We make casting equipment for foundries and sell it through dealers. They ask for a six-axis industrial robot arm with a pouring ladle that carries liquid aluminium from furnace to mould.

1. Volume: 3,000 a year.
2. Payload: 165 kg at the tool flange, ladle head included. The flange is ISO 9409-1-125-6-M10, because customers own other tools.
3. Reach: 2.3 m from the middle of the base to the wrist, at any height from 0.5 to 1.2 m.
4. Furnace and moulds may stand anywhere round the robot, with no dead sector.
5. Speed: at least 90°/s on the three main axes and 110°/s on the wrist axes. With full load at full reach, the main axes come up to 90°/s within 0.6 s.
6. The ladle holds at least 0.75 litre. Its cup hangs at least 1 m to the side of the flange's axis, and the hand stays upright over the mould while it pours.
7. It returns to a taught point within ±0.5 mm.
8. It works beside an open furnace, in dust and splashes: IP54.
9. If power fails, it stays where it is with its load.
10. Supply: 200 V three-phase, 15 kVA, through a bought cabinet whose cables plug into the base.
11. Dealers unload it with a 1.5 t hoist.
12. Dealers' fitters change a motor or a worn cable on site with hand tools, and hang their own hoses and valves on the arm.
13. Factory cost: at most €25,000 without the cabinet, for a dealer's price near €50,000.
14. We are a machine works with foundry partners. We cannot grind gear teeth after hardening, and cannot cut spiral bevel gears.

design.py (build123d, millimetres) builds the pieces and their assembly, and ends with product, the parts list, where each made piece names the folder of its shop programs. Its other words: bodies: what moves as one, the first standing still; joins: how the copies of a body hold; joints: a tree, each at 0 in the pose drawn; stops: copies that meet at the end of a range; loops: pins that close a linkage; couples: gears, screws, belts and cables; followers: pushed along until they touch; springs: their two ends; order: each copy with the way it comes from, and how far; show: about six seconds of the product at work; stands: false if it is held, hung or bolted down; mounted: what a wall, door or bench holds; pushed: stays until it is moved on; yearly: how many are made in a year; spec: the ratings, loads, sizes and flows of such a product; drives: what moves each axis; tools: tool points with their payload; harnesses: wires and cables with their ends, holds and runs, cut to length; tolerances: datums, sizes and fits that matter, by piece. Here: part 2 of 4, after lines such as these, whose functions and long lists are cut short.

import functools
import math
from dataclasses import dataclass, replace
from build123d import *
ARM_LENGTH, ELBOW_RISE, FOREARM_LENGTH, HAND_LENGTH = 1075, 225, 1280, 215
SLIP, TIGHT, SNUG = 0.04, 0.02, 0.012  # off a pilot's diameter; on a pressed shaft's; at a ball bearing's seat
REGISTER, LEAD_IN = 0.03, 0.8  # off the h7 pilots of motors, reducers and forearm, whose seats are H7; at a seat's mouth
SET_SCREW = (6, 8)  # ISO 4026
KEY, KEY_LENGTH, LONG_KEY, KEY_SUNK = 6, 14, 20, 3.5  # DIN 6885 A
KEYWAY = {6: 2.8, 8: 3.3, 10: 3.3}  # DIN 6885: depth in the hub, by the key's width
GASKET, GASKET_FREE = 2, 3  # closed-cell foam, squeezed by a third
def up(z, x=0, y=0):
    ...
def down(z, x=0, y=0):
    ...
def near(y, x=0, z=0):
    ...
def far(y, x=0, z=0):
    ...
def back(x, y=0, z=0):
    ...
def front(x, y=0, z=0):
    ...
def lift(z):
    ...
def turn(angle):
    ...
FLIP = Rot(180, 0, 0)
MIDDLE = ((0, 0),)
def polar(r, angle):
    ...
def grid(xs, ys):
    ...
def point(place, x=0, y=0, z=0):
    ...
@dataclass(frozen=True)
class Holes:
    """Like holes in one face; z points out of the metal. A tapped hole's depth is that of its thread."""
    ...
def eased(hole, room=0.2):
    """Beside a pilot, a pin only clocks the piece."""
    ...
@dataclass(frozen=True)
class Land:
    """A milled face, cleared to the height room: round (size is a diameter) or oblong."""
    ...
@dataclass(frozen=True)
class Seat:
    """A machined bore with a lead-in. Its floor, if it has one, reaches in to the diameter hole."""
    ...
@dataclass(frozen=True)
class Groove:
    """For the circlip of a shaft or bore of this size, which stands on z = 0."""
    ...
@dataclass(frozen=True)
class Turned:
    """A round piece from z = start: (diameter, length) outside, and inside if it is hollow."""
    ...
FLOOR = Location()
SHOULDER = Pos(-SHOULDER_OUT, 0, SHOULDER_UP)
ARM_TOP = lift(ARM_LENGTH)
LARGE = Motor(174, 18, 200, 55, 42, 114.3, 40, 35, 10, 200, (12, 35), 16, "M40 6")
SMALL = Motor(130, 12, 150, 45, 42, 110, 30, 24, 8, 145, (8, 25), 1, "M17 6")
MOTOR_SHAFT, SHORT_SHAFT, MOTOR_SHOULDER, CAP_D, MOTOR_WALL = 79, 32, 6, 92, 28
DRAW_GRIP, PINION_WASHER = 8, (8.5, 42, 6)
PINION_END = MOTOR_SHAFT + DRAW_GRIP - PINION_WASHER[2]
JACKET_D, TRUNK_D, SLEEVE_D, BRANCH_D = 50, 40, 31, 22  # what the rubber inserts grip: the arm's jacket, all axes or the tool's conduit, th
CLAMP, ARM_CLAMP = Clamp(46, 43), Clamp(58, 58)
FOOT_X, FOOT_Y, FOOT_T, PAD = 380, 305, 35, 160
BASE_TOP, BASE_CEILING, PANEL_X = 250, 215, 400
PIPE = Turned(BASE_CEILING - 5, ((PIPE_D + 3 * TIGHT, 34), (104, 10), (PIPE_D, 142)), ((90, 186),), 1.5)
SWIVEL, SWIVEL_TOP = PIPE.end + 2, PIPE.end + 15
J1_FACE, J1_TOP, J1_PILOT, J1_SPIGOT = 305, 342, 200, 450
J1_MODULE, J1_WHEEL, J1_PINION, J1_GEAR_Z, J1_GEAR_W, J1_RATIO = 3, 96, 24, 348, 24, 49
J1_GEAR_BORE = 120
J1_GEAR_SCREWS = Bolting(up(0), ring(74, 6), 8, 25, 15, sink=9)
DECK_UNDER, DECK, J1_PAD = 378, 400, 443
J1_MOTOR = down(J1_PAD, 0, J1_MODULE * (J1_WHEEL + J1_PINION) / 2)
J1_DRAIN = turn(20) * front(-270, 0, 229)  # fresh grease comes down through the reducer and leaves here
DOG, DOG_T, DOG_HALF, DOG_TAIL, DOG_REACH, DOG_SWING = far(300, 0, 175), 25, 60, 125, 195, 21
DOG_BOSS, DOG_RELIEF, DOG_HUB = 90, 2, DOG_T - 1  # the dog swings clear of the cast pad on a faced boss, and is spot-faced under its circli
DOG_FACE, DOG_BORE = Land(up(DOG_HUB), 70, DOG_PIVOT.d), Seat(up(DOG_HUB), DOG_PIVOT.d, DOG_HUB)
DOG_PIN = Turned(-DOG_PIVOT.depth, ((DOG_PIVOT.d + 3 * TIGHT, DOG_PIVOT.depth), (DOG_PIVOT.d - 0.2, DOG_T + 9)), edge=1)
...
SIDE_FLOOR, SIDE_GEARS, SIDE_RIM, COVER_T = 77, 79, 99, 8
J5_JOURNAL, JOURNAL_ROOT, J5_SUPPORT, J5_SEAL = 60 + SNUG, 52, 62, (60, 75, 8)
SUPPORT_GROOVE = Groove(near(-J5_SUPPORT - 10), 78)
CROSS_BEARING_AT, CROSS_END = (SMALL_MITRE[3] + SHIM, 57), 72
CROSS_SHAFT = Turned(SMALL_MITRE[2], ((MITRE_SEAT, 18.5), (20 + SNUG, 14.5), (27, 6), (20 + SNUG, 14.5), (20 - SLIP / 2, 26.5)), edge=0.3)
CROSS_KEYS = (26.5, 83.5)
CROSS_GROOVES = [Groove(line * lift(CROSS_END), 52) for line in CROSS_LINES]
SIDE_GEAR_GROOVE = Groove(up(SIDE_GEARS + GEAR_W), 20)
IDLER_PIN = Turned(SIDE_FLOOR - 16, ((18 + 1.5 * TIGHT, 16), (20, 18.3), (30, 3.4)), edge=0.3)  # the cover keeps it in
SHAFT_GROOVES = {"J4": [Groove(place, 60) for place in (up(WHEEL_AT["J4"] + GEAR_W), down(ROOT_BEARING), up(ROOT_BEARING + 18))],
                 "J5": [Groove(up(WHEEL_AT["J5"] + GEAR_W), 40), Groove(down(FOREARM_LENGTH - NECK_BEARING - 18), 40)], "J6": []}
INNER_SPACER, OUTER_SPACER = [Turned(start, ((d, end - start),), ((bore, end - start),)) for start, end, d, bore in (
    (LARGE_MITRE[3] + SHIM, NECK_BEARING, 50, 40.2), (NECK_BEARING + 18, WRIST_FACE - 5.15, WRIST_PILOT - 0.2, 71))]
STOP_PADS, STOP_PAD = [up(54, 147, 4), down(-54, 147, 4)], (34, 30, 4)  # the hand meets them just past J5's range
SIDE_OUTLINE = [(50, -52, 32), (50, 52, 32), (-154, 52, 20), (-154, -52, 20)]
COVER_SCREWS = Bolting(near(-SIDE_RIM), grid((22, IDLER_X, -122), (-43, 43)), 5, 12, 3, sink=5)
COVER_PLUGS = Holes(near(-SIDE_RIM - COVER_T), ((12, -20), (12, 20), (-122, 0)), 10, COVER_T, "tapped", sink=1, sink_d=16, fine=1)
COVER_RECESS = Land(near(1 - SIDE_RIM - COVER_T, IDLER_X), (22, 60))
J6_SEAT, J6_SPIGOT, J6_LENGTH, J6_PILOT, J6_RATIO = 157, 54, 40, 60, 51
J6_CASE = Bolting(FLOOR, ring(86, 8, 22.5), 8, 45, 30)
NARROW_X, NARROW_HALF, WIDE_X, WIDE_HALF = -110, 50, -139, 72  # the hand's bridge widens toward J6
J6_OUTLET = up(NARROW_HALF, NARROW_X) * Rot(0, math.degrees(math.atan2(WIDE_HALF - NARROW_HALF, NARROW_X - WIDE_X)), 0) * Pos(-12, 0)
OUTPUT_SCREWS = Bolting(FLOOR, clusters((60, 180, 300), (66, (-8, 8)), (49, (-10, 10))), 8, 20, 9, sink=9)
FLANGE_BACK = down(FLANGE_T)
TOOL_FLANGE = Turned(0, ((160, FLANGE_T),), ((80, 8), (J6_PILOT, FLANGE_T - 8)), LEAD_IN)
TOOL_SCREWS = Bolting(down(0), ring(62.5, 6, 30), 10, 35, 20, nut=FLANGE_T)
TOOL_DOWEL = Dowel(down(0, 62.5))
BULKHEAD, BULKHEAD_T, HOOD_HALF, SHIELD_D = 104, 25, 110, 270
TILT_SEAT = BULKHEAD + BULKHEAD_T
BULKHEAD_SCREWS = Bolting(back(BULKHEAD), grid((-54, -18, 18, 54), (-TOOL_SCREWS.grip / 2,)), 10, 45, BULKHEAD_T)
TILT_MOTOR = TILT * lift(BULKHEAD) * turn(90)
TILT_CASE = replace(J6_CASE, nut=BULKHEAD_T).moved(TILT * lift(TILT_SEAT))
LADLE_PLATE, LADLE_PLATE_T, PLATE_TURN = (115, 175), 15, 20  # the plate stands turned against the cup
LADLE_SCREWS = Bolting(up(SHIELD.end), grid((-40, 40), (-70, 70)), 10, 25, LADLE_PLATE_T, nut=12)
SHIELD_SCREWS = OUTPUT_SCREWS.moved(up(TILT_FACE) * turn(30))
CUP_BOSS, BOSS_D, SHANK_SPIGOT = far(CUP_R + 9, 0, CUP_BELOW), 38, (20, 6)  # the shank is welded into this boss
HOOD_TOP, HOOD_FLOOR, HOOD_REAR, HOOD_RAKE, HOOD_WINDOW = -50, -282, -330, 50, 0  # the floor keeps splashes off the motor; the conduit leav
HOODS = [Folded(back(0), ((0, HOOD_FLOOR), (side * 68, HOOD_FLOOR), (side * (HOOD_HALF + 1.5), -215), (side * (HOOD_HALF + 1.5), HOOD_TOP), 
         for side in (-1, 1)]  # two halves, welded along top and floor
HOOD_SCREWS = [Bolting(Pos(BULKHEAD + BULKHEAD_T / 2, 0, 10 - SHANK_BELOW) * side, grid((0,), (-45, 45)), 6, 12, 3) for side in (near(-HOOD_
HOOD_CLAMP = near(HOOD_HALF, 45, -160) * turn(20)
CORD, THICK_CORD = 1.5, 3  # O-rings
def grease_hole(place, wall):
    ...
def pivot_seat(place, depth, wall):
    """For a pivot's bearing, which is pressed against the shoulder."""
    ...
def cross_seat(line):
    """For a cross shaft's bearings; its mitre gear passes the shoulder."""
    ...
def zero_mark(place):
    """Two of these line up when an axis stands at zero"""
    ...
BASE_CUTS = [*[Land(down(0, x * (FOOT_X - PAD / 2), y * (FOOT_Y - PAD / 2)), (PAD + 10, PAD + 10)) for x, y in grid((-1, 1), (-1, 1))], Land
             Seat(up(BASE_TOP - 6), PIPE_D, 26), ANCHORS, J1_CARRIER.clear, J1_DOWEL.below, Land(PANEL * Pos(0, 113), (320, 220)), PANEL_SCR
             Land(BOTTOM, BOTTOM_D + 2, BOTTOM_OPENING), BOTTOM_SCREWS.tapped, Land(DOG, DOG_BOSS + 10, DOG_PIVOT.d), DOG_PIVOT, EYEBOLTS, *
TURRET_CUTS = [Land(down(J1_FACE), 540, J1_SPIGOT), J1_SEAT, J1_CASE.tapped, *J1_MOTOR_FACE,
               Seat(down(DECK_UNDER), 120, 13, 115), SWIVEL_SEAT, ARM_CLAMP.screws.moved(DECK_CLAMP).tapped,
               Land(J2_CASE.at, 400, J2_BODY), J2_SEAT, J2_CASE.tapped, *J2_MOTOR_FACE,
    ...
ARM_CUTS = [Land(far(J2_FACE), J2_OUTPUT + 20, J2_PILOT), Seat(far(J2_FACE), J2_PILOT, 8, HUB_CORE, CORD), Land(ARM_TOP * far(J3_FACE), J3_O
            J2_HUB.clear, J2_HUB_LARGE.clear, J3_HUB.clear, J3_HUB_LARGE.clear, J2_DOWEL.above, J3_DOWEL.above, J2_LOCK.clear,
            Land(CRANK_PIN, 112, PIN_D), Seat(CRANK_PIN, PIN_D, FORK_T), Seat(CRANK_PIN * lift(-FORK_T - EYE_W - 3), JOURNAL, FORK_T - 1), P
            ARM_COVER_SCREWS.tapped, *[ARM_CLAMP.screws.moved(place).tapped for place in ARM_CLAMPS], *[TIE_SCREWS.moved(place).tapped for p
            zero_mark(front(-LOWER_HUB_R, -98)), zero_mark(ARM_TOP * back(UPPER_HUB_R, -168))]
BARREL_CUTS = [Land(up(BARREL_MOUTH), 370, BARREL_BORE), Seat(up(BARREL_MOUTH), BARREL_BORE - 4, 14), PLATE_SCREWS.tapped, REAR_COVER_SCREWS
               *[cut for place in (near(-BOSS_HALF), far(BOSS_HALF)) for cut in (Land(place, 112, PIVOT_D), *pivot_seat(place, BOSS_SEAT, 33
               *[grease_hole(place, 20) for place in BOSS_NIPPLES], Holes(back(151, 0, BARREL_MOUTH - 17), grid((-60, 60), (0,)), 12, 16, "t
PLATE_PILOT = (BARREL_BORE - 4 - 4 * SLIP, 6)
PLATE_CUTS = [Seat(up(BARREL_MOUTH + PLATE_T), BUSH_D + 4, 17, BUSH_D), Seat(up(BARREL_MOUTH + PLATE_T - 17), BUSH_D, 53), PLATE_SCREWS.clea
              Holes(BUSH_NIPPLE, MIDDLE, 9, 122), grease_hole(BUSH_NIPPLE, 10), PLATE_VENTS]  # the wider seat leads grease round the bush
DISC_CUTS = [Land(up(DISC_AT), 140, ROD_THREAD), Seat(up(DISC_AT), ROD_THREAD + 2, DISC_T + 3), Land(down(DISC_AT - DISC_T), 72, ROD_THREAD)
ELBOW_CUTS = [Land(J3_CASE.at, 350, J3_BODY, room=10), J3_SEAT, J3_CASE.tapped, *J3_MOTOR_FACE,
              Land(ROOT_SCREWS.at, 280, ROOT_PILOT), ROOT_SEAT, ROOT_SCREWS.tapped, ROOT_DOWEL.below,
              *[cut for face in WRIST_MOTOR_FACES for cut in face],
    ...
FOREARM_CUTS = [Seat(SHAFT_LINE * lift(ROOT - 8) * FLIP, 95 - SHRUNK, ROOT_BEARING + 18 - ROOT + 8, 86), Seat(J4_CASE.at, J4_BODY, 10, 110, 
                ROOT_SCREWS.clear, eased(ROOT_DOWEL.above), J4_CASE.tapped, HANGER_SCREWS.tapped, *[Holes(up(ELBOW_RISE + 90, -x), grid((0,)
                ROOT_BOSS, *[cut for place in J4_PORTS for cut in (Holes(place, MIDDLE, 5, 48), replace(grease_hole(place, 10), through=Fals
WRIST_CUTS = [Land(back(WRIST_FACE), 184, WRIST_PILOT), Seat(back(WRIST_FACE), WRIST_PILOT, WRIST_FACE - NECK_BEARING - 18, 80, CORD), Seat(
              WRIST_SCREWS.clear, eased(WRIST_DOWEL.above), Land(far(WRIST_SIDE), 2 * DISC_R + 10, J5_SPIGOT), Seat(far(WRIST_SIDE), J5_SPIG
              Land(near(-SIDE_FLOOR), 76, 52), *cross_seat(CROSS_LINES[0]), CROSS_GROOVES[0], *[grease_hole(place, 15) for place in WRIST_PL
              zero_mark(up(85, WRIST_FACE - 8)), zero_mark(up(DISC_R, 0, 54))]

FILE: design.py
HAND_CUTS = [Land(front(-J6_SEAT), 290, J6_SPIGOT), Seat(front(-J6_SEAT), J6_SPIGOT, 12, cord=CORD), J6_CASE.moved(front(-J6_SEAT)).tapped,
             Land(far(J5_FACE, -134), (80, 180)), CHEEK_ROW.tapped, replace(CHEEK_DOWELS, at=far(J5_FACE), depth=CHEEK_DOWEL_LENGTH - CHEEK_PLATE_T + 1, through=False),
             Land(near(-SIDE_RIM, -52), (240, 130)), COVER_SCREWS.tapped, Land(near(-SIDE_FLOOR), 83, 78), *[Land(near(-SIDE_FLOOR, k * IDLER_X), 66, hole) for k, hole in ((1, 0), (2, 52))],
             Seat(near(-SIDE_FLOOR), 78 + SNUG, SIDE_FLOOR - J5_SUPPORT, J5_SEAL[1]), Seat(near(-J5_SUPPORT), J5_SEAL[1], 9), SUPPORT_GROOVE, *cross_seat(CROSS_LINES[1]), CROSS_GROOVES[1],
             Holes(near(-SIDE_FLOOR, IDLER_X), MIDDLE, 18, SIDE_FLOOR - WRIST_SIDE - 2, "reamed"), Holes(J6_OUTLET, MIDDLE, 9, 42), grease_hole(J6_OUTLET, 10)]
CHEEK_CUTS = [Land(near(J5_FACE, -130), (80, 200)), Land(near(J5_FACE, 6), (212, 230)), Seat(near(J5_FACE), J5_PILOT, 6, 0, CORD), CHEEK_HUB.clear, CHEEK_ROW.clear, CHEEK_DOWELS, JACKING_HOLES,
              replace(grease_hole(CHEEK_OUTSIDE, CHEEK_PLATE_T - 6), sink=3, sink_d=16), zero_mark(up(DISC_R - 3, 0, J5_FACE + 6))]


# ================================================================ features, used inside a BuildPart
def outline(corners, radius=0):
    """A sketch through corners (x, y) or (x, y, radius)."""
    area = sum(a[0] * b[1] - a[1] * b[0] for a, b in zip(corners, [*corners[1:], corners[0]]))
    with BuildSketch() as sketch:
        Polygon(*[c[:2] for c in (corners if area > 0 else corners[::-1])], align=None)
        for x, y, *own in corners:
            if r := (own or [radius])[0]:
                fillet(sketch.vertices().sort_by_distance((x, y, 0))[0], r)
    return sketch.face()


def oblong(x0, x1, y0, y1, radius=0):
    return outline([(x0, y0), (x1, y0), (x1, y1), (x0, y1)], radius)


def sector(r0, r1, a0, a1, radius=0):
    with BuildSketch() as sketch:
        with BuildLine():
            inner, outer = CenterArc((0, 0), r0, a0, a1 - a0), CenterArc((0, 0), r1, a0, a1 - a0)
            Line(inner @ 0, outer @ 0)
            Line(inner @ 1, outer @ 1)
        make_face()
        if radius:
            fillet(sketch.vertices(), radius)
    return sketch.face()


def slab(place, face, z0, z1, edge=0, mode=Mode.ADD):
    """Extrudes a sketch from z0 to z1, and rounds the edges of both ends."""
    solid = Solid.extrude(face.moved(lift(z0)), (0, 0, z1 - z0))
    if edge:
        levels = solid.edges().group_by(Axis.Z)
        solid = solid.fillet(edge, levels[0] + levels[-1])
    add(solid.moved(place), mode=mode)


def revolved(corners):
    return Solid.revolve(Plane.XZ * outline(corners), 360, Axis.Z)


def spun(place, corners, mode=Mode.ADD):
    """Revolves corners (r, z) or (r, z, radius) about the place's z."""
    add(revolved(corners).moved(place), mode=mode)


def drum(place, d, z0, z1, edge=0, mode=Mode.ADD):
    spun(place, [(0, z0), (d / 2, z0, edge), (d / 2, z1, edge), (0, z1)], mode)


def hole_form(holes):
    r, tip = holes.d / 2, (holes.drill_d if holes.kind == "tapped" else holes.d) / 2
    mouth = [(holes.sink_d / 2, 0), (holes.sink_d / 2, -holes.sink), (r, -holes.sink)] if holes.sink else [(r, 0)]
    bottom = [(0, -holes.depth)] if holes.through else [(tip, -holes.depth), (tip, -holes.drill_depth), (0, -holes.drill_depth - 0.6 * tip)]
    return revolved(list(dict.fromkeys([(0, 0), *mouth, (r, -holes.depth), *bottom]))).clean()


def machine(*cuts):
    """Cuts lands, seats and holes."""
    for cut in cuts:
        if isinstance(cut, Seat):
            r = cut.d / 2
            spun(cut.at, [(0, 0), (r + cut.mouth, 0), (r, -cut.mouth), (r, -cut.depth), (0, -cut.depth)], Mode.SUBTRACT)
        elif isinstance(cut, Groove):
            r, air = cut.d / 2, cut.size - cut.d / 2
            spun(cut.at, [(r, 0), (air, 0), (air, cut.width), (r, cut.width)], Mode.SUBTRACT)
        elif isinstance(cut, Land) and isinstance(cut.size, tuple):
            w, h = cut.size
            slab(cut.at, oblong(-w / 2, w / 2, -h / 2, h / 2, 10), 0, cut.room, mode=Mode.SUBTRACT)
        elif isinstance(cut, Land):
            drum(cut.at, cut.size, 0, cut.room, mode=Mode.SUBTRACT)
    forms = [(cut, hole_form(cut)) for cut in cuts if isinstance(cut, Holes)]
    if forms:
        add([form.moved(cut.at * Pos(*spot)) for cut, form in forms for spot in cut.spots], mode=Mode.SUBTRACT)


def fold(sheet):
    line = [Vector(*p) for p in sheet.line]
    ways = [(b - a).normalized() for a, b in zip(line, line[1:])]
    sides = []
    for side in (1, -1):
        corners = []
        for p, a, b in zip(line, [ways[0], *ways], [*ways, ways[-1]]):
            q = p + Vector(-(a + b).Y, (a + b).X) * (side * sheet.t / 2 / (1 + a.dot(b)))
            bend = a.cross(b).Z * side
            corners.append((q.X, q.Y, 0 if abs(bend) < 1e-6 else sheet.t * (1.5 if bend > 0 else 2.5)))
        sides += corners[::side]
    slab(sheet.at, outline(sides), sheet.z0, sheet.z1)


def keyway(bore, width, z0, z1, place=FLOOR):
    slab(place, oblong(0, bore / 2 + KEYWAY[width], -width / 2, width / 2), z0, z1, mode=Mode.SUBTRACT)


def key_place(d, z):
    """The floor of a shaft's key seat; the key lies along the place's y."""
    return back(d / 2 - KEY_SUNK, 0, z)


def key_form(width=KEY, length=KEY_LENGTH):
    with BuildSketch() as sketch:
        SlotOverall(length, width, rotation=90)
    return sketch.face()


# Modules that each tooth is thinned by. A spur mesh has 0.30 of play at J1 and 0.20 in the wrist, of which quench and pilots take 0.23 and 0.18 at most;
BACKLASH, MITRE_BACKLASH = 0.05, 0.025


def half_tooth(module, teeth, r, thinned=BACKLASH):
    """Half the angle, in degrees, that a 20 degree involute tooth covers at radius r."""
    pitch, pressure = module * teeth / 2, math.radians(20)
    roll = math.acos(min(1, pitch * math.cos(pressure) / r))
    return math.degrees((math.pi / 2 - thinned) * module / (2 * pitch) + math.tan(pressure) - pressure - math.tan(roll) + roll)


def cut_teeth(module, teeth, z0, z1):
    """Spur teeth, the first on +x."""
    pitch, half = module * teeth / 2, 180 / teeth
    root, over = pitch - 1.25 * module, pitch + 1.1 * module
    start = max(root, pitch * math.cos(math.radians(20)))
    with BuildSketch() as gap:
        with BuildLine():
            left, right = [[polar(r, half + s * (half - half_tooth(module, teeth, r))) for r in (root, start, pitch, over)] for s in (-1, 1)]
            for flank in (left, right):
                ThreePointArc(*flank[1:])
                if start > root:
                    Line(*flank[:2])
            Line(left[0], right[0])
            Line(left[-1], right[-1])
        make_face()
    cutter = Solid.extrude(gap.face().moved(lift(z0)), (0, 0, z1 - z0))
    add([cutter.moved(turn(2 * half * k)) for k in range(teeth)], mode=Mode.SUBTRACT)


def meshing(angle, teeth, other, toward):
    """How far a gear is turned that meshes, in the direction toward, with one turned by angle."""
    return toward + 180 + 180 / other - (angle - toward) * teeth / other


def finished(casting, cuts):
    with BuildPart() as piece:
        add(casting)
        machine(*cuts)
    return piece.part


def turned(shape, *cuts):
    with BuildPart() as piece:
        spun(FLOOR, shape.profile)
        machine(*cuts)
    return piece.part


def disc_form(d):
    return Face(Wire.make_circle(d / 2))


def gasketed_plate(face, screws, windows, holes):
    """A sheet that the screws draw onto its gasket; windows are places with their sketches."""
    with BuildPart() as plate:
        slab(screws.at, face, GASKET, screws.grip)
        for place, window in windows:
            slab(place, window, -SHEET_T - 1, 1, mode=Mode.SUBTRACT)
        machine(screws.clear, *holes)
    return plate.part


def gasket(face, opening, screws):
    inset = Face(face.outer_wire().offset_2d(-1))
    with BuildPart() as foam:
        slab(screws.at, inset, 0, GASKET_FREE)
        slab(screws.at, opening, 0, GASKET_FREE, mode=Mode.SUBTRACT)
        machine(screws.clear)
    return foam.part


def socket_window(span):
    return oblong(-18, 18, 8.5 - span / 2, span / 2 - 8.5, 3)


# ================================================================ base
def base_casting():
    with BuildPart() as base:
        x, y = FOOT_X, FOOT_Y
        slab(FLOOR, outline([(x, y - 80), (x - 80, y), (80 - x, y), (-x, y - 80), (-x, 80 - y), (80 - x, -y), (x - 80, -y), (x, 80 - y)], 30), 0, FOOT_T)
        spun(FLOOR, [(0, 10), (300, 10), (300, FOOT_T + 1), (287, FOOT_T + 4, 10), (262, 240, 18), (204, 240), (200, BASE_TOP), (0, BASE_TOP)])
        slab(back(0), oblong(-152, 152, 12, 214, 14), 180, PANEL_X)  # connector box
        for angle in (38, 142, 218, 322):  # ribs between the anchors
            slab(turn(angle) * near(0), outline([(255, 20), (405, 20), (405, 45), (255, 205)]), -10, 10, edge=4)
        slab(DOG, outline([(-55, -50), (55, -50), (150, 10), (150, 105), (-150, 105), (-150, 10)], 12), -80, -DOG_RELIEF)  # pad, boss and abutments of the stop dog
        drum(DOG, DOG_BOSS, -DOG_RELIEF, 0)
        for side in (1, -1):
            slab(DOG * turn(side * DOG_SWING), oblong(-side * (DOG_HALF + 48), -side * DOG_HALF, 65, 113, 4), -10, DOG_T)
        spun(FLOOR, [(0, 0), (273, 0), (246, BASE_CEILING + 3, 20), (194, BASE_CEILING + 3), (190, BASE_CEILING), (150, BASE_CEILING), (146, BASE_CEILING + 3), (0, BASE_CEILING + 3)], Mode.SUBTRACT)
        drum(DOG, 80, -68, -20)
        drum(J1_DRAIN, 27, -214, 0)
        slab(back(0), oblong(*BOX_OPENING), 150, PANEL_X, mode=Mode.SUBTRACT)
        slab(EARTH_SCREW.at, oblong(-14, 24, -22, 14, 6), -30, 0)
        drum(BOTTOM, BOTTOM_D + 4, 0, 20, mode=Mode.SUBTRACT)
        for half_x, half_y in ((x - PAD, y), (x, y - PAD)):  # it stands on four pads
            slab(FLOOR, oblong(-half_x, half_x, -half_y, half_y), 0, 3, mode=Mode.SUBTRACT)
    return base.part


def make_base():
    return finished(base_casting(), BASE_CUTS)


def make_cable_pipe():
    return turned(PIPE)


def make_stop_dog():
    side = [(12, -DOG_REACH, 8), (27, -55, 30), (DOG_HALF, -15, 20), (DOG_HALF, DOG_TAIL, 12)]
    with BuildPart() as dog:  # its heavy tail keeps the finger upright
        slab(FLOOR, outline(side + [(-x, y, r) for x, y, r in side[::-1]]), 0, DOG_T)
        machine(DOG_FACE, DOG_BORE)
    return dog.part


def make_stop_pin():
    return turned(DOG_PIN, DOG_GROOVE)


PANEL_UNITS = [*zip(BASE_SOCKETS, (POWER_SCREWS, SOCKET_SCREWS)), (BATTERY, BATTERY_SCREWS)]
PANEL_NUTS = [b.moved(place).clinched for place, b in PANEL_UNITS]
BOTTOM_NUTS = [CLAMP.nuts(BASE_CLAMP)]


def make_connector_panel():
    windows = [*zip(BASE_SOCKETS, map(socket_window, SOCKET_SPANS)), (BATTERY, oblong(-40, 40, -40, 40, 5))]
    return gasketed_plate(oblong(*PANEL_OUTLINE), PANEL_SCREWS, windows, PANEL_NUTS)


def make_panel_gasket():
    return gasket(oblong(*PANEL_OUTLINE), oblong(*BOX_OPENING), PANEL_SCREWS)


def make_bottom_cover():
    return gasketed_plate(disc_form(BOTTOM_D), BOTTOM_SCREWS, [], BOTTOM_NUTS)


def make_bottom_gasket():
    return gasket(disc_form(BOTTOM_D), disc_form(BOTTOM_OPENING), BOTTOM_SCREWS)


# ================================================================ turret
def turret_casting():
    with BuildPart() as turret:
        spun(FLOOR, [(0, J1_FACE), (264, J1_FACE), (266, J1_FACE + 3), (SKIRT_R, J1_FACE + 3, 3), (SKIRT_R, 334, 6), (262, 342, 10), (262, 368, 8), (275, DECK_UNDER + 2), (0, DECK_UNDER + 2)])
        slab(FLOOR, outline([(-70, -262), (-25, -296, 6), (-25, -328, 4), (25, -328, 4), (25, -296, 6), (70, -262)]), J1_FACE + 4, 332)  # the lug that swings the stop dog
        deck = [(-430, -120, 60), (-190, -374, 50), (272, -374, 20), (310, -20, 40), (285, 230, 60), (110, 295, 80), (-150, 295, 80), (-430, 175, 50)]
        slab(FLOOR, outline(deck), DECK_UNDER, DECK, edge=5)
        slab(J1_MOTOR, oblong(-87, 87, -87, 87, 32), 0, J1_PAD - DECK + 10)
        drum(FLOOR, 140, DECK - 10, SWIVEL_TOP + 6, edge=4)
        slab(DECK_CLAMP, oblong(-54, 54, -26, 26, 6), -8, 0)
        # shoulder ring on its pedestal
        axis = SHOULDER * far(0)
        slab(near(0), outline([(-415, 385), (-80, 385), (-112, 420, 40), (-112, 640), (-500, 600), (-485, 480, 60)]), -RING_FAR + 12, -RING_NEAR - 8, edge=8)
        web_front, web_rear = WEB_X - WEB_T / 2, WEB_X + WEB_T / 2
        for pocket in (outline([(-392, 404), (web_front, 404), (web_front, 600), (-460, 600), (-454, 488)], 16), oblong(web_rear, -134, 404, 600, 16)):
            slab(near(0), pocket, -RING_FAR, 2, mode=Mode.SUBTRACT)
        spun(axis, [(0, RING_NEAR), (194, RING_NEAR), (196, RING_NEAR + 3), (RING_R, RING_NEAR + 3, 6), (RING_R, RING_FAR - 3, 16), (0, RING_FAR - 3)])
        for place in J2_BUFFERS:
            slab(place * near(0), outline([(-60, 0), (30, 0, 5), (30, -40, 14), (-90, -127)]), -27, 27, edge=4)
            drum(place, 58, 0, 2 * BUFFER_H, mode=Mode.SUBTRACT)  # room to bulge
        drum(axis, J2_BODY + 4, RING_NEAR + 40, J2_PAD - MOTOR_WALL, mode=Mode.SUBTRACT)
        spun(axis, [(0, J2_PAD), (140, J2_PAD), (142, J2_PAD - 3), (200, J2_PAD - 3, 16), (203, RING_FAR), (0, RING_FAR)], Mode.SUBTRACT)
        # the two walls that carry the balancer
        slab(near(-373), outline([(-112, 385), (262, 385), (322, 521, 80), (392, 660, 30), (335, 728, 30), (-40, 545, 80), (-85, 490, 30), (-85, 418, 40)]), -NEAR_WALL, 0, edge=6)
        slab(near(-11), outline([(80, 385), (295, 385), (392, 660, 30), (335, 728, 30), (125, 640, 30), (80, 500, 60)]), -24, 0, edge=6)
        slab(WALL_PAD.at, oblong(-45, 45, -26, 26, 6), -6, 0)
        slab(near(-375), oblong(200, 276, 460, 548, 4), -4, 0)  # seat of the rating plate
        slab(near(-11), oblong(165, 265, 402, 482, 25), -30, 6, mode=Mode.SUBTRACT)  # cable window
        for place in TRUNNIONS:
            spun(place, [(0, 0), (53, 0), (58, -3, 2), (58, 3 - CHEEK_T, 2), (50, 1.5 - CHEEK_T), (0, 1.5 - CHEEK_T)])
        # grease room of the centre gear
        drum(J1_MOTOR, 104, 0, J1_PAD - DECK_UNDER + 1, mode=Mode.SUBTRACT)
        spun(FLOOR, [(0, J1_FACE + 22), (229, J1_FACE + 22), (229, DECK_UNDER, 4), (53, DECK_UNDER), (53, SWIVEL_TOP + 6), (0, SWIVEL_TOP + 6)], Mode.SUBTRACT)
        slab(FLOOR, sector(*HAUNCH_R, *HAUNCH_ARC, 20), HAUNCH_UNDER, DECK - 10, edge=8)
    return turret.part


def make_turret():
    return finished(turret_casting(), TURRET_CUTS)


BRIDGE_NUTS = [CLAMP.nuts(BRIDGE_CLAMP), RISER_SCREWS.clinched]
RISER_NUTS = [CLAMP.nuts(RISER_CLAMP)]


def make_cable_bridge():
    with BuildPart() as bridge:
        fold(BRIDGE)
        slab(FLOOR, oblong(-80, 40, -20, RISER_Y + 6, 8), 0, RISER_TOP, mode=Mode.SUBTRACT)  # clear of the trunk and the J2 stop
        machine(BRIDGE_SCREWS.clear, *BRIDGE_NUTS)
    return bridge.part


def make_riser_bracket():
    with BuildPart() as bracket:
        fold(RISER)
        machine(RISER_SCREWS.clear, *RISER_NUTS)
    return bracket.part


def strap(size):
    with BuildPart() as clamp:
        fold(size.sheet)
        machine(size.screws.clear)
    return clamp.part


def make_cable_clamp():
    return strap(CLAMP)


def make_arm_clamp():
    return strap(ARM_CLAMP)


# ================================================================ lower arm
def hub_pocket(inner, outer, rib):
    """One of three pockets between a hub's spokes, about +x."""
    with BuildSketch() as pocket:
        Circle(outer)
        Circle(inner, mode=Mode.SUBTRACT)
        apex, (x, y) = rib / 2 / math.sin(math.radians(60)), polar(3 * outer, 60)
        Polygon((apex, 0), (apex + x, -y), (apex + x, y), align=None, mode=Mode.INTERSECT)
        fillet(pocket.vertices(), 18)
    return pocket.face()


def stop_block():
    """J2's lug: both struck faces are radial, the front one with a square corner; its underside clears the shoulder ring."""
    rear, ahead = J2_LUG
    corner = Vector(polar(LUG_TIP, ahead))
    top = corner + Vector(polar(LUG_SIDE, ahead - 90))
    with BuildSketch() as block:
        with BuildLine():
            under = CenterArc((0, 0), STOP_R - 28, rear, ahead - rear)
            Polyline(under @ 1, corner, top, polar(STOP_R + 28, rear), under @ 0)
        make_face()
        fillet(block.vertices(), 5)
    return block.face()


def arm_sections(rows, wall=0):
    return [oblong(x0 + wall, x1 - wall, y0 + wall, y1 - wall, ARM_CORNER - wall).moved(lift(z)) for z, x0, x1, y0, y1 in rows]


def arm_room():
    with BuildPart() as room:
        loft(arm_sections(ARM_ROWS[1:-1], ARM_WALL))
        spun(near(0) * turn(-90), [(0, 0), (168, 0), (168, 160), (182, 168), (200, 260), (0, 260)], Mode.SUBTRACT)
        drum(ARM_TOP * near(0) * turn(90), 324, 0, 260, mode=Mode.SUBTRACT)
        drum(CRANK_PIN, 290, -200, 50, mode=Mode.SUBTRACT)
    return room.part

def lower_arm_casting():
    room = arm_room()
    with BuildPart() as arm:
        loft(arm_sections(ARM_ROWS))
        for place, r, outer, face, pad in ((near(0), LOWER_HUB_R, -LOWER_HUB_Y, -J2_FACE, J2_OUTPUT), (ARM_TOP * near(0), UPPER_HUB_R, -UPPER_HUB_Y, -J3_FACE, J3_OUTPUT)):
            spun(place * turn(-90 if r == LOWER_HUB_R else 90), [(0, face), (pad / 2, face), (pad / 2 + 3, face + 4), (r, face + 4, 8), (r, outer, 16), (0, outer)])
        # stop lugs
        slab(near(0), stop_block(), -LUG_FAR, -LUG_NEAR, edge=4)
        slab(near(0), sector(STOP_R, STOP_R + 26, J2_LUG[0] + 17, J2_LUG[1] - 7, 10), -LUG_FAR, 80, mode=Mode.SUBTRACT)  # cored from the far side
        slab(ARM_TOP * near(0), sector(J3_STOP_R - 20, J3_STOP_R + 20, *J3_LUG, 5), 121, 158, edge=3)
        # rails of the cable channel, pads of the clamps and tie plates
        for x, _ in ARM_COVER_SCREWS.spots[::2]:
            slab(ARM_COVER, oblong(x - 7, x + 7, -120, 120, 6), -70, 0)
        for place in ARM_CLAMPS:
            slab(place, oblong(-54, 54, -27, 27, 8), -26, 0)
        for place, (x, _) in grid(TIE_PLATES, TIE_SCREWS.spots[::2]):
            slab(place, oblong(x - 9, x + 9, -22, 22, 6), -29, 0)
        for spot in ARM_BOSSES[0].spots:
            spun(ARM_BOSSES[0].at * Pos(*spot), [(0, -14), (20, -14), (17, 0, 3), (0, 0)])
        add(room, mode=Mode.SUBTRACT)
        for z in (-65, 65):  # core windows under the cover
            drum(ARM_COVER * Pos(0, z), 80, -84, 0, mode=Mode.SUBTRACT)
        # dished faces, crank fork, pockets and bosses of the hubs
        spun(near(0) * turn(-90), [(0, 178), (166, 178, 6), (186, 250), (0, 250)], Mode.SUBTRACT)
        spun(ARM_TOP * near(0), [(0, 254), (152, 254), (158, 262), (0, 262)], Mode.SUBTRACT)
        slab(CRANK_PIN, outline([(-62, -95, 8), (56, -38, 50), (56, 38, 50), (-62, 95, 8), (-48, 0, 150)]), -104, -3, edge=5)
        drum(CRANK_PIN, 100, -60, 0)
        drum(ARM_BOSSES[1].at, 30, -30, 0, edge=3)
        slab(ARM_BOSSES[2].at, outline([(-19, 0, 16), (32, -66), (32, 66)]), -52, 0)  # blends the fork into the spoke
        slab(CRANK_PIN, outline([(-32, -130), (70, -130), (70, 130), (-32, 130), (-32, 48, 20), (-50, 22, 30), (-50, -22, 30), (-32, -48, 20)]), -FORK_T - EYE_W - 3, 1 - FORK_T, mode=Mode.SUBTRACT)
        drum(CRANK_PIN, PIN_D + 6, -160, -104, mode=Mode.SUBTRACT)
        for hub, groups, pocket, top in ((J2_HUB, J2_GROUPS, hub_pocket(52, 152, 34), 178), (J3_HUB, J3_GROUPS, hub_pocket(48, 142, 24), 254)):
            for angle in groups:
                slab(hub.at * turn(angle), pocket, hub.grip + hub.sink, 200, edge=7, mode=Mode.SUBTRACT)
            drum(hub.at * lift(top + hub.at.position.Y), 62, -6, 20, edge=5, mode=Mode.SUBTRACT)
            drum(hub.at, HUB_CORE, -20, top + hub.at.position.Y - 20, edge=12, mode=Mode.SUBTRACT)
    return arm.part


def make_lower_arm():
    return finished(lower_arm_casting(), ARM_CUTS)


def make_arm_cable_cover():
    with BuildPart() as cover:
        w, h = ARM_COVER_SIZE
        slab(ARM_COVER, oblong(-w / 2, w / 2, -h / 2, h / 2, 8), 0, ARM_COVER_SCREWS.grip)
        machine(ARM_COVER_SCREWS.clear)
    return cover.part


def make_tie_plate():
    with BuildPart() as plate:
        slab(FLOOR, oblong(-65, 65, -22, 22, 5), 0, SHEET_T)
        for x in (-JACKET_D / 2 - 3, JACKET_D / 2 + 3):  # slots for the tie
            slab(Pos(x, 0), key_form(5, 14), 0, SHEET_T, mode=Mode.SUBTRACT)
        machine(TIE_SCREWS.clear)
    return plate.part


# ================================================================ balancer
def balancer_barrel_casting():
    with BuildPart() as barrel:
        spun(FLOOR, [(0, BARREL_REAR), (BARREL_R, BARREL_REAR, 48), (BARREL_R, BARREL_MOUTH - 62), (BARREL_R + 2.5, BARREL_MOUTH - 58), (BARREL_R + 2.5, BARREL_MOUTH - 10), (0, BARREL_MOUTH - 10)])
        slab(FLOOR, outline(BARREL_FLANGE), BARREL_MOUTH - 34, BARREL_MOUTH)
        drum(near(0), 100, -BOSS_HALF, BOSS_HALF)
        slab(near(0), outline([(-46, 0), (46, 0), (18, -190, 14), (-18, -190, 14)]), -BARREL_R - 4, BARREL_R + 4, edge=3)  # a rib runs back from each boss
        r = BARREL_BORE / 2
        spun(FLOOR, [(0, BARREL_REAR), (45, BARREL_REAR), (45, BARREL_REAR + 16), (r, BARREL_REAR + 16, 24), (r, BARREL_MOUTH - 14), (0, BARREL_MOUTH - 14)], Mode.SUBTRACT)
    return barrel.part


def make_balancer_barrel():
    return finished(balancer_barrel_casting(), BARREL_CUTS)


def balancer_plate_casting():
    with BuildPart() as plate:
        slab(FLOOR, outline(BARREL_FLANGE), BARREL_MOUTH, BARREL_MOUTH + PLATE_T)
        r, h = PLATE_PILOT[0] / 2, PLATE_PILOT[1]
        spun(up(BARREL_MOUTH), [(129, 0), (129.5, -h), (r - LEAD_IN, -h), (r, LEAD_IN - h), (r, 0)])  # pilot, and seat of the outer spring
        spun(up(BARREL_MOUTH), [(0, 0), (66, 0), (65, -12, 3), (43, -12, 4), (41, -45, 3), (0, -45)])  # seat of the inner spring, boss of the bush
    return plate.part


def make_balancer_plate():
    return finished(balancer_plate_casting(), PLATE_CUTS)


def make_balancer_cover():
    with BuildPart() as cover:
        drum(REAR_COVER_SCREWS.at, 150, 0, REAR_COVER_SCREWS.grip)
        machine(REAR_COVER_SCREWS.clear, Holes(REAR_COVER_SCREWS.clear.at, MIDDLE, 5, REAR_COVER_SCREWS.grip))  # with a breather
    return cover.part


def make_guide_bush():
    return turned(GUIDE_BUSH, BUSH_PORT)


def make_balancer_rod():
    return turned(BALANCER_ROD)


def spring_disc_casting():
    with BuildPart() as disc:
        spun(up(SPRING_SEAT), [(0, DISC_HUB - DISC_T), (38, DISC_HUB - DISC_T, 2), (39, -DISC_RIM, 3), (122, -DISC_RIM, 4), (122, 0, 2), (66, 0, 2), (65, DISC_HUB), (0, DISC_HUB)])
    return disc.part


def make_spring_disc():
    return finished(spring_disc_casting(), DISC_CUTS)


EYE_LOCK = Holes(near(-EYE_W / 2, 0, -60), MIDDLE, SET_SCREW[0], 12, "tapped")  # its set screw keeps the rod from unscrewing
EYE_GROOVE, EYE_NIPPLE = Groove(near(-PIVOT_W / 2), PIVOT_D), Rot(0, 135, 0) * lift(EYE_R + 1)
EYE_CUTS = [Land(down(-EYE_NECK), 80), *pivot_seat(near(-EYE_W / 2), (EYE_W + PIVOT_W) / 2, EYE_W), EYE_GROOVE,
            Holes(down(-EYE_NECK), MIDDLE, ROD_THREAD, 53, "tapped", fine=ROD_PITCH), EYE_LOCK, grease_hole(EYE_NIPPLE, 17)]


def rod_eye_forging(stock=0):
    with BuildPart() as eye:
        with BuildSketch(Plane.XZ) as form:
            Circle(EYE_R)
            Rectangle(50, EYE_NECK + 3.5, align=(Align.CENTER, Align.MAX))
            fillet(form.vertices().filter_by_position(Axis.Y, -EYE_R, -10), 14)
        extrude(amount=EYE_W / 2 + stock, both=True, taper=5)
    return eye.part


def make_rod_eye():
    return finished(rod_eye_forging(), EYE_CUTS)


def spring(wire, outside, _coils):
    with BuildPart() as tube:
        spun(FLOOR, [(outside / 2 - wire, 0), (outside / 2, 0), (outside / 2, SPRING_FITTED), (outside / 2 - wire, SPRING_FITTED)])
    return tube.part


def make_outer_spring():
    return spring(*SPRINGS["Outer spring"])


def make_inner_spring():
    return spring(*SPRINGS["Inner spring"])


def make_trunnion_pin():
    return turned(TRUNNION_PIN, PIN_SCREWS.clear)


def make_crank_pin():
    return turned(ROD_PIN, PIN_SCREWS.clear)


# ================================================================ elbow and forearm
def case_sections(rows, wall=0):
    return [oblong(y0 + wall, y1 - wall, z0 + wall, z1 - wall, r - wall).moved(back(x)) for x, y0, y1, z0, z1, r in rows]


def elbow_housing_casting():
    with BuildPart() as housing:
        loft(case_sections(CASE_ROWS), ruled=True)
        spun(SHAFT_LINE, [(0, 232), (108, 232), (132, 242, 6), (132, ROOT), (0, ROOT)])
        for place in WRIST_MOTORS.values():
            slab(place, oblong(-65, 65, -65, 65, 20), 0, 8)
        spun(far(0), [(0, ELBOW_NEAR), (ELBOW_R, ELBOW_NEAR), (ELBOW_R, ELBOW_FAR - 3, 12), (132, ELBOW_FAR - 3), (130, ELBOW_FAR), (0, ELBOW_FAR)])
        slab(back(CASE_REAR - 1), outline(CASE_RIB), -CASE_RIB_T, 0)
        slab(FLOOR, outline(CASE_BLEND), *CASE_BLEND_Z, edge=6)
        drum(TERMINAL_BOX * Pos(*SOCKET_PLATE_SCREWS.spots[2]) * lift(-BOX_DEPTH), RIB_WINDOW, -CASE_RIB_T, CASE_RIB_T, mode=Mode.SUBTRACT)  # passes a screw that holds the casting on the mill
        # gusset with its recess, and the apron that carries the tool socket
        slab(near(0), outline([(-272, 130), (-272, -88, 20), (-70, -150), (-20, 160), (-140, 215)]), 58, 100, edge=5)
        slab(near(0), outline([(-252, 0), (-252, -70), (-152, -100), (-182, 0)], 10), 78, 120, edge=5, mode=Mode.SUBTRACT)
        slab(back(0), outline([(-96, 125), (-96, -80, 14), (70, -60, 24), (100, 125)]), -274, -258)
        slab(TERMINAL_BOX, oblong(*SOCKET_PLATE), -SOCKET_PLATE_SCREWS.nut, 0)
        slab(TERMINAL_BOX, oblong(-50, 51, -56, 56, 10), -BOX_DEPTH - 7, -10)
        slab(near(0), sector(ELBOW_R - 6, 200, 32, J3_BLOCK[0] + 4, 6), -ELBOW_NEAR - 3 - J3_STOP_HOLES.depth, -ELBOW_NEAR - 3)
        slab(near(0), sector(J3_STOP_R - 22, J3_STOP_R + 22, *J3_BLOCK, 4), 90, 148, edge=3)  # stop block
        slab(STANDOFF_FOOT, oblong(-22, 22, -24, 32, 10), -28, 0)
        slab(LOW_CLAMP, oblong(-46, 46, -26, 26, 6), -16, 0)
        # grease rooms
        loft(case_sections([(-154, *CASE_ROWS[0][1:]), (-217, *CASE_ROWS[1][1:]), (-240, -108, 142, 90, 374, 40)], 12), ruled=True, mode=Mode.SUBTRACT)
        drum(far(0), J3_BODY + 4, ELBOW_NEAR + 40, ELBOW_FAR - MOTOR_WALL, mode=Mode.SUBTRACT)
        slab(TERMINAL_BOX, oblong(*TERMINAL_ROOM), -BOX_DEPTH, 1, mode=Mode.SUBTRACT)
        drum(CASE_CLAMP * Pos(*CLAMP.screws.spots[0]), 18, -20, -8, edge=3)  # this boss shuts the clamp's thread off from the grease
    return housing.part


def make_elbow_housing():
    return finished(elbow_housing_casting(), ELBOW_CUTS)


SOCKET_NUTS = [SOCKET_SCREWS.moved(TOOL_SOCKET).clinched]


def make_socket_plate():
    return gasketed_plate(oblong(*SOCKET_PLATE), SOCKET_PLATE_SCREWS, [(TOOL_SOCKET, socket_window(SOCKET_SPANS[1]))], SOCKET_NUTS)


def make_socket_gasket():
    return gasket(oblong(*SOCKET_PLATE), oblong(*TERMINAL_ROOM), SOCKET_PLATE_SCREWS)


def make_motor_guard():
    with BuildPart() as guard:
        fold(GUARD)
        slab(near(0), outline(GUARD_SIDE), -200, 200, mode=Mode.INTERSECT)
        machine(GUARD_SCREWS.clear)
    return guard.part


STANDOFF_NUTS = [ARM_CLAMP.nuts(STANDOFF_CLAMP)]


def make_elbow_cable_bracket():
    with BuildPart() as bracket:
        fold(STANDOFF)
        for side in (1, -1):  # the foot keeps clear of guard and flange
            slab(STANDOFF_SCREWS.at, outline([(side * 12, -30), (side * 55, -30), (side * 55, 28)]), -1, 4, mode=Mode.SUBTRACT)
        machine(STANDOFF_SCREWS.clear, Holes(STANDOFF_FOOT * lift(70), STANDOFF_SCREWS.spots, 14, 3), *STANDOFF_NUTS)  # with holes for the driver
    return bracket.part


def forearm_casting():
    with BuildPart() as forearm:
        spun(SHAFT_LINE, [(r - REGISTER / 2 * (r == ROOT_PILOT / 2), *rest) for r, *rest in FOREARM_SKIN + FOREARM_ROOM])
        for x in FOREARM_BOSSES:  # seats for the user's equipment
            slab(up(ELBOW_RISE, -x), key_form(26, 76), 66, 90, edge=2)
        drum(ROOT_BOSS.at, 24, -18, 0, edge=2)
        slab(HANGER_SCREWS.at, outline([(-32, 34), (-32, -11, 8), (32, -11, 8), (32, 34)]), -HANGER_SCREWS.nut, 0)
    return forearm.part


def make_forearm():
    return finished(forearm_casting(), FOREARM_CUTS)


HANGER_TAPS, CHANNEL_NUTS = [CHANNEL_SCREWS.tapped], [CLAMP.nuts(HANGER_CLAMP)]


def make_cable_hanger():
    with BuildPart() as hanger:
        slab(HANGER_SCREWS.at, oblong(-HANGER_HALF, HANGER_HALF, -140, 26, 4), 0, HANGER_T)
        machine(HANGER_SCREWS.clear, *HANGER_TAPS)
    return hanger.part


def make_hanger_channel():
    tips = [(*point(HANGER_CLAMP, 50, side * 27)[::2], 6) for side in (-1, 1)]
    rear, ahead = [[(side * CHANNEL_HALF - HANGER_AT, CHANNEL_TOP + z) for z in (10, -12)[::side]] for side in (1, -1)]
    with BuildPart() as channel:
        fold(CHANNEL)
        slab(near(0, -HANGER_AT), oblong(CHANNEL_HALF, 100, -40, 110), 10 - CHANNEL_FAR, 40, mode=Mode.SUBTRACT)
        slab(near(CHANNEL_FAR), oblong(-HANGER_AT - 40, 100 - HANGER_AT, -40, 110) - outline([*rear, *tips, *ahead]), -1, 15, mode=Mode.SUBTRACT)  # the far leg follows the clamp
        machine(CHANNEL_SCREWS.clear, *CHANNEL_NUTS, Holes(CHANNEL_SCREWS.at * lift(CHANNEL_FAR - HANGER_Y), CHANNEL_SCREWS.spots[1:], 12, SHEET_T))  # the last for a driver
    return channel.part


# ================================================================ gears and shafts
@dataclass(frozen=True)
class Spur:
    module: float
    teeth: int
    width: float
    bore: float
    key: float = KEY
    hub: tuple = ()  # diameter, length; below z = 0
    nose: float = 0  # how far the hub goes on above the teeth
    recess: float = 0  # how deep the washer lies sunk in them

    @property
    def blank(self):
        d, below = self.hub or (0, 0)
        outside = (d, below), (self.module * (self.teeth + 2), self.width), (d, self.nose)
        inside = (self.bore, below + self.width + self.nose - self.recess), (PINION_WASHER[1] + 2, self.recess)
        return Turned(-below, *[tuple(step for step in steps if step[1]) for steps in (outside, inside)])


def motor_pinion(motor, module, teeth, width, hub, station):
    """A sleeve over the whole of the motor's shaft; its teeth begin that far from the flange."""
    past = PINION_END - station - width
    return Spur(module, teeth, width, motor.shaft + SLIP / 2, motor.key, (hub, station - MOTOR_SHOULDER), max(past, 0), max(-past, 0))


TEETH_AT = {"J1": J1_PAD - J1_GEAR_Z - J1_GEAR_W - 1, **{axis: WHEEL_AT[axis] + CASE_REAR for axis in MOTOR_ANGLE}}
GEARS = {"Centre gear": Spur(J1_MODULE, J1_WHEEL, J1_GEAR_W, J1_GEAR_BORE, 0), "J1 pinion": motor_pinion(LARGE, J1_MODULE, J1_PINION, J1_GEAR_W + 2, 56, TEETH_AT["J1"]),
         **{f"{axis} pinion": motor_pinion(SMALL, MODULE, PINION, GEAR_W, PINION_WASHER[1], TEETH_AT[axis]) for axis in MOTOR_ANGLE}, "Side gear": Spur(MODULE, SIDE_GEAR, GEAR_W, 20, hub=(32, SIDE_GEARS - CROSS_END)),
         "Idler gear": Spur(MODULE, IDLER, GEAR_W, 26, 0, (36, 1.8)),
         **{f"{axis} wheel": Spur(MODULE, WHEEL, GEAR_W, bore) for axis, bore in (("J4", SHAFTS["J4"][2] - 2 * TIGHT), ("J5", SHAFTS["J5"][2] - TIGHT), ("J6", MITRE_SEAT - TIGHT))}}


def spur_gear(name, *cuts):
    gear = GEARS[name]
    with BuildPart() as piece:
        spun(FLOOR, gear.blank.profile)
        cut_teeth(gear.module, gear.teeth, 0, gear.width)
        if gear.key:
            keyway(gear.bore, gear.key, gear.blank.start, gear.blank.end)
        machine(*cuts)
    return piece.part


def make_centre_gear():
    return spur_gear("Centre gear", J1_GEAR_SCREWS.clear)


def make_j1_pinion():
    return spur_gear("J1 pinion")


def make_j4_pinion():
    return spur_gear("J4 pinion")


def make_j5_pinion():
    return spur_gear("J5 pinion")


def make_j6_pinion():
    return spur_gear("J6 pinion")


def make_pinion_washer():
    return flat_ring(*PINION_WASHER)


def make_j4_wheel():
    return spur_gear("J4 wheel")


def make_j5_wheel():
    return spur_gear("J5 wheel")


def make_j6_wheel():
    return spur_gear("J6 wheel")


def make_side_gear():
    return spur_gear("Side gear")


def make_idler_gear():
    return spur_gear("Idler gear")


def mitre_cone(teeth, height, share=1):
    """Radius and z of a point that far above the pitch cone, at a share of the way from the apex to the heel."""
    pitch, rise = MITRE_MODULE * teeth / 2, height * math.sqrt(0.5)
    return (pitch + rise) * share, (pitch - rise) * share


def mitre_gap(teeth, share=1):
    """The outline of a gap about +x: involute flanks on the back cone, radial under the base circle, and a round root."""
    m, virtual = MITRE_MODULE, teeth * math.sqrt(2)
    flanks, back_r = [[], []], m * virtual / 2
    for height in (-0.9 * m, -0.65 * m, 0, 1.1 * m):
        r, z = mitre_cone(teeth, height, share)
        angle = (180 / virtual - half_tooth(m, virtual, back_r + height, MITRE_BACKLASH)) * math.sqrt(2)
        for flank, side in zip(flanks, (1, -1)):
            flank.append((r, side * r * math.tan(math.radians(angle)), z))
    (left, right), (r, z) = flanks, mitre_cone(teeth, -MITRE_ROOT, share)
    return Wire([Edge.make_line(*left[:2]), Edge.make_three_point_arc(*left[1:]), Edge.make_line(left[3], right[3]),
                 Edge.make_three_point_arc(*right[:0:-1]), Edge.make_line(*right[1::-1]), Edge.make_three_point_arc(right[0], (r, 0, z), left[0])])


def mitre_blank(teeth, face, _toe, rear, hub, bore):
    """Corners (r, z) from the bore over dish, tips and web to the back of the hub."""
    m, pitch = MITRE_MODULE, MITRE_MODULE * teeth / 2
    small, web = 1 - face / (pitch * math.sqrt(2)), pitch + MITRE_WEB
    dish, crown = mitre_cone(teeth, -1.5 * m, small), mitre_cone(teeth, m, pitch / mitre_cone(teeth, m)[0])
    return [(bore / 2, dish[1]), dish, mitre_cone(teeth, m, small), crown, (pitch, web), (hub / 2, web), (hub / 2, rear), (bore / 2 + 0.5, rear), (bore / 2, rear - 0.5)]


def mitre_gaps(teeth):
    """A quarter pitch off the key, so that two like gears mesh."""
    return [360 * (k + 0.25) / teeth for k in range(teeth)]


def mitre_gear(sizes):
    """Apex at the origin, body along +z; the web closes the gaps at the heel."""
    teeth, _, toe, rear, _, bore = sizes
    with BuildPart() as gear:
        spun(FLOOR, mitre_blank(*sizes))
        gap = Solid.make_loft([mitre_gap(teeth, 0.65), mitre_gap(teeth, 1.15)], ruled=True).split(Plane.XY.offset(MITRE_MODULE * teeth / 2 + MITRE_FLOOR), Keep.BOTTOM)
        add([gap.moved(turn(angle)) for angle in mitre_gaps(teeth)], mode=Mode.SUBTRACT)
        keyway(round(bore), KEY, toe - 5, rear)
    return gear.part


def make_j5_mitre_gear():
    return mitre_gear(LARGE_MITRE)


def make_j6_mitre_gear():
    return mitre_gear(SMALL_MITRE)


NEEDLE_SEAT = 22
NEEDLE_SPAN = 80  # two needle bearings in the J5 shaft's nose hold the J6 shaft straight under its mitre gear


def shaft_shape(axis):
    start, end, d, bore = SHAFTS[axis]
    front_seat = NEEDLE_SEAT + (NEEDLE_SPAN if axis == "J5" else 0)
    inside = ((bore, NEEDLE_SEAT), (bore - 1, end - start - NEEDLE_SEAT - front_seat), (bore, front_seat)) if bore else ()
    nose = SMALL_MITRE[3] - SMALL_MITRE[2]
    outside = ((d, end - start),) if bore else ((MITRE_SEAT, GEAR_W), (d, end - start - GEAR_W - nose), (MITRE_SEAT, nose))
    if axis == "J4":  # the tube is ground for wheel and bearing, and for seal and reducer
        stations = start, ROOT_BEARING - 6, ROOT_BEARING + 24, NOSE_WALL - 16, end
        outside = tuple((size, b - a) for size, a, b in zip((d, d + SNUG, J4_TUBE, d), stations, stations[1:]))
    return Turned(start, outside, inside, 0.3)


def shaft_keys(axis):
    return [key_place(shaft_shape(axis).outside[0][0], z) for z in SHAFT_KEYS[axis]]


def drive_shaft(axis):
    with BuildPart() as shaft:
        spun(FLOOR, shaft_shape(axis).profile)
        for place in shaft_keys(axis):
            slab(place, key_form(), 0, KEY, mode=Mode.SUBTRACT)
        machine(*SHAFT_GROOVES[axis])
    return shaft.part


def make_j4_shaft():
    return drive_shaft("J4")


def make_j5_shaft():
    return drive_shaft("J5")


def make_j6_shaft():
    return drive_shaft("J6")


CROSS_KEY_SEATS = {KEY_LENGTH: key_place(MITRE_SEAT, CROSS_KEYS[0]), LONG_KEY: key_place(20, CROSS_KEYS[1])}


def make_cross_shaft():
    with BuildPart() as shaft:
        spun(FLOOR, CROSS_SHAFT.profile)
        for length, place in CROSS_KEY_SEATS.items():
            slab(place, key_form(KEY, length), 0, KEY, mode=Mode.SUBTRACT)
        machine(SIDE_GEAR_GROOVE)
    return shaft.part


def make_idler_pin():
    return turned(IDLER_PIN)


def make_inner_spacer():
    return turned(INNER_SPACER)


def make_outer_spacer():
    return turned(OUTER_SPACER)


# ================================================================ wrist
def wrist_body_casting():
    with BuildPart() as body:
        flange = WRIST_FACE - WRIST_SCREWS.grip
        spun(back(0), [(0, 0), (NECK_R - 4, 0), (NECK_R, 110, 200), (NECK_R + 3, 165, 40), (61, flange), (85, flange, 3), (85, WRIST_FACE), (0, WRIST_FACE)])
        r = J5_JOURNAL / 2
        spun(far(0) * turn(180), [(0, -SIDE_FLOOR), (r - LEAD_IN, -SIDE_FLOOR), (r, LEAD_IN - SIDE_FLOOR), (r, -JOURNAL_ROOT), (NECK_R, -JOURNAL_ROOT, 8), (NECK_R, 40, 4),
                                  (80, 40, 3), (84, 45, 3), (DISC_R, 45, 5), (DISC_R, WRIST_SIDE), (0, WRIST_SIDE)])
        top = STOP_PADS[0].position.Z
        slab(FLOOR, outline([(8, 14, 6), (8, 47), (82, 47), (126, 22, 10), (172, 22), (172, -14), (122, -14, 10)]), -top, top)  # ribs from the disc along the neck
        for place in STOP_PADS:
            slab(place, oblong(-20, 20, -30, 30), 0, 8, mode=Mode.SUBTRACT)
        drum(far(0) * turn(180), J5_SPIGOT + 4, -CROSS_BEARING_AT[0], WRIST_SIDE - 12, edge=1.5, mode=Mode.SUBTRACT)  # room of the mitre gears
        drum(back(0), 76, 0, WRIST_FACE, mode=Mode.SUBTRACT)
        drum(near(0), 57, SMALL_MITRE[3] - 2, 42)
    return body.part


def make_wrist_body():
    return finished(wrist_body_casting(), WRIST_CUTS)


def make_stop_pad():
    w, h, t = STOP_PAD
    with BuildPart() as pad:
        slab(FLOOR, oblong(-w / 2, w / 2, -h / 2, h / 2, 4), 0, t)
    return pad.part

def wrist_housing_casting():
    with BuildPart() as housing:
        spun(front(0), [(0, J6_SEAT - 18), (95, J6_SEAT - 18, 5), (95, J6_SEAT), (0, J6_SEAT)])
        side = [(NARROW_X, NARROW_HALF, 8), (WIDE_X, WIDE_HALF, 8), (-J6_SEAT, WIDE_HALF, 0)]
        slab(near(0), outline(side + [(x, -z, r) for x, z, r in side[::-1]]), -J5_FACE, WRIST_SIDE + 8)  # bridge
        slab(near(0), outline([(-108, -67, 10), (-108, 67, 10), (WIDE_X, WIDE_HALF), (-J6_SEAT, WIDE_HALF), (-J6_SEAT, -WIDE_HALF), (WIDE_X, -WIDE_HALF)]), -J5_FACE, 36 - J5_FACE)  # foot of the cheek plate
        drum(CROSS_LINES[1], 68, -30, WRIST_SIDE + 10, edge=6)
        slab(near(0), outline(SIDE_OUTLINE), WRIST_SIDE + 2, SIDE_RIM)  # gear case
        drum(near(0), 88, JOURNAL_ROOT + 1, SIDE_FLOOR)
        slab(near(0, IDLER_X) * turn(90), key_form(68, 68 - 2 * IDLER_X), SIDE_FLOOR, SIDE_RIM, mode=Mode.SUBTRACT)
        drum(near(0), 84, SIDE_FLOOR, SIDE_RIM, mode=Mode.SUBTRACT)
        drum(CROSS_LINES[1], 54, -20, SMALL_MITRE[3] - 2, mode=Mode.SUBTRACT)  # room of the mitre gears
        drum(front(0), J6_SPIGOT + 2, 120, J6_SEAT - 12, mode=Mode.SUBTRACT)
    return housing.part


def make_wrist_housing():
    return finished(wrist_housing_casting(), HAND_CUTS)


def cheek_section(height, crown_r, end, half):
    with BuildSketch() as section:
        with BuildLine():
            crown = CenterArc((0, 0), crown_r, -101, 202)
            Polyline(crown @ 1, (-end, half), (-end, -half), crown @ 0)
        make_face()
    return section.face().moved(far(J5_FACE + height))


def cheek_plate_casting():
    with BuildPart() as cheek:  # drafted, with a broad bevel round the crown
        loft([cheek_section(*row) for row in ((0, DISC_R - 3, J6_SEAT, 73), (20, DISC_R - 4, J6_SEAT - 1, 72), (CHEEK_PLATE_T, DISC_R - 17, J6_SEAT - 4, 67))], ruled=True)
    return cheek.part


def make_cheek_plate():
    return finished(cheek_plate_casting(), CHEEK_CUTS)


def make_gear_cover():
    with BuildPart() as cover:
        slab(near(0), outline(SIDE_OUTLINE), SIDE_RIM, SIDE_RIM + COVER_T)
        chamfer(cover.faces().sort_by(Axis.Y)[0].edges(), 2)
        machine(COVER_SCREWS.clear, COVER_PLUGS, COVER_RECESS)
    return cover.part


FLANGE_HOLES = [OUTPUT_SCREWS.moved(FLANGE_BACK).clear, TOOL_SCREWS.tapped, TOOL_DOWEL.below]


def make_tool_flange():
    return turned(TOOL_FLANGE, *FLANGE_HOLES)


# ================================================================ ladle head
ADAPTER_OUTLINE = [(BULKHEAD, -73), (BULKHEAD, 73), (-75, 73, 72), (-75, -73, 72)]
ADAPTER_PILOT = (80 - SLIP, 5)
ADAPTER_HOLES = [TOOL_SCREWS.clear, eased(TOOL_DOWEL.above), BULKHEAD_SCREWS.tapped]
BULKHEAD_OUTLINE = [(side * y, z, r) for side in (-1, 1) for y, z, r in ((75, 0, 4), (HOOD_HALF, -60, 20), (HOOD_HALF, -212, 20), (80, -250, 20))[::-side]]
BULKHEAD_CUTS = [Seat(TILT_MOTOR * FLIP, SMALL.spigot, 7, J6_SPIGOT, CORD), Seat(TILT_MOTOR * FLIP * lift(-7), J6_SPIGOT, BULKHEAD_T - 7), SMALL.screws(TILT_MOTOR).tapped, TILT_CASE.tapped,
                 BULKHEAD_SCREWS.clear, *[screws.tapped for screws in HOOD_SCREWS]]
SHIELD_HOLES = [SHIELD_SCREWS.clear, LADLE_SCREWS.tapped]
LADLE_PLATE_HOLES = [LADLE_SCREWS.clear, Holes(LADLE_SCREWS.clear.at, MIDDLE, 20.2, LADLE_PLATE_T)]
CUP_CUTS = [Land(CUP_BOSS, BOSS_D + 4), Seat(CUP_BOSS, SHANK_SPIGOT[0] + 0.2, SHANK_SPIGOT[1] + 1, 0)]
HOOD_NUTS = [CLAMP.nuts(HOOD_CLAMP)]


def make_tool_adapter():
    with BuildPart() as adapter:
        slab(FLOOR, outline(ADAPTER_OUTLINE), -TOOL_SCREWS.grip, 0)
        drum(FLOOR, ADAPTER_PILOT[0], 0, ADAPTER_PILOT[1])
        chamfer(adapter.edges().sort_by(Axis.Z)[-1], LEAD_IN)
        machine(*ADAPTER_HOLES)
    return adapter.part


def make_tool_bulkhead():
    with BuildPart() as bulkhead:
        slab(back(0), outline(BULKHEAD_OUTLINE), BULKHEAD, TILT_SEAT)
        machine(*BULKHEAD_CUTS)
    return bulkhead.part


def hood_half(sheet, *holes):
    with BuildPart() as hood:
        fold(sheet)
        slab(FLOOR, oblong(BULKHEAD - 4, TILT_SEAT + 1, -HOOD_HALF - 5, HOOD_HALF + 5), -66, 0, mode=Mode.SUBTRACT)  # clear of the bulkhead
        (y0, z0), (y1, z1) = sheet.line[1:3]
        slab(FLOOR, oblong(HOOD_WINDOW, TILT_SEAT + 1, -HOOD_HALF - 5, HOOD_HALF + 5), z0 - 5, z1 + 5, mode=Mode.SUBTRACT)
        slab(FLOOR, oblong(HOOD_REAR - 1, HOOD_REAR + HOOD_RAKE, -HOOD_HALF, HOOD_HALF), z0 - 5, z0 + 4, mode=Mode.SUBTRACT)
        bevel = Location(Plane((HOOD_REAR, y0, z0), (1, 0, 0), (0, y1 - y0, z1 - z0))) * Rot(90, 0, 0)
        slab(bevel, outline([(-1, 0), (HOOD_RAKE, 0), (HOOD_RAKE, 14), (-1, 70)]), -10, 10, mode=Mode.SUBTRACT)  # raked, to swing past the hanger
        slab(FLOOR, oblong(-315, 15, -40, 84, 20), -60, 0, mode=Mode.SUBTRACT)  # for the plugs and their leads
        machine(*holes)
    return hood.part


def make_right_hood():
    return hood_half(HOODS[0], HOOD_SCREWS[0].clear, Holes(HOOD_CLAMP * lift(2 * HOOD_HALF + 4), CLAMP.screws.spots, 14, 5))  # with holes for the clamp's driver


def make_left_hood():
    return hood_half(HOODS[1], HOOD_SCREWS[1].clear, *HOOD_NUTS)
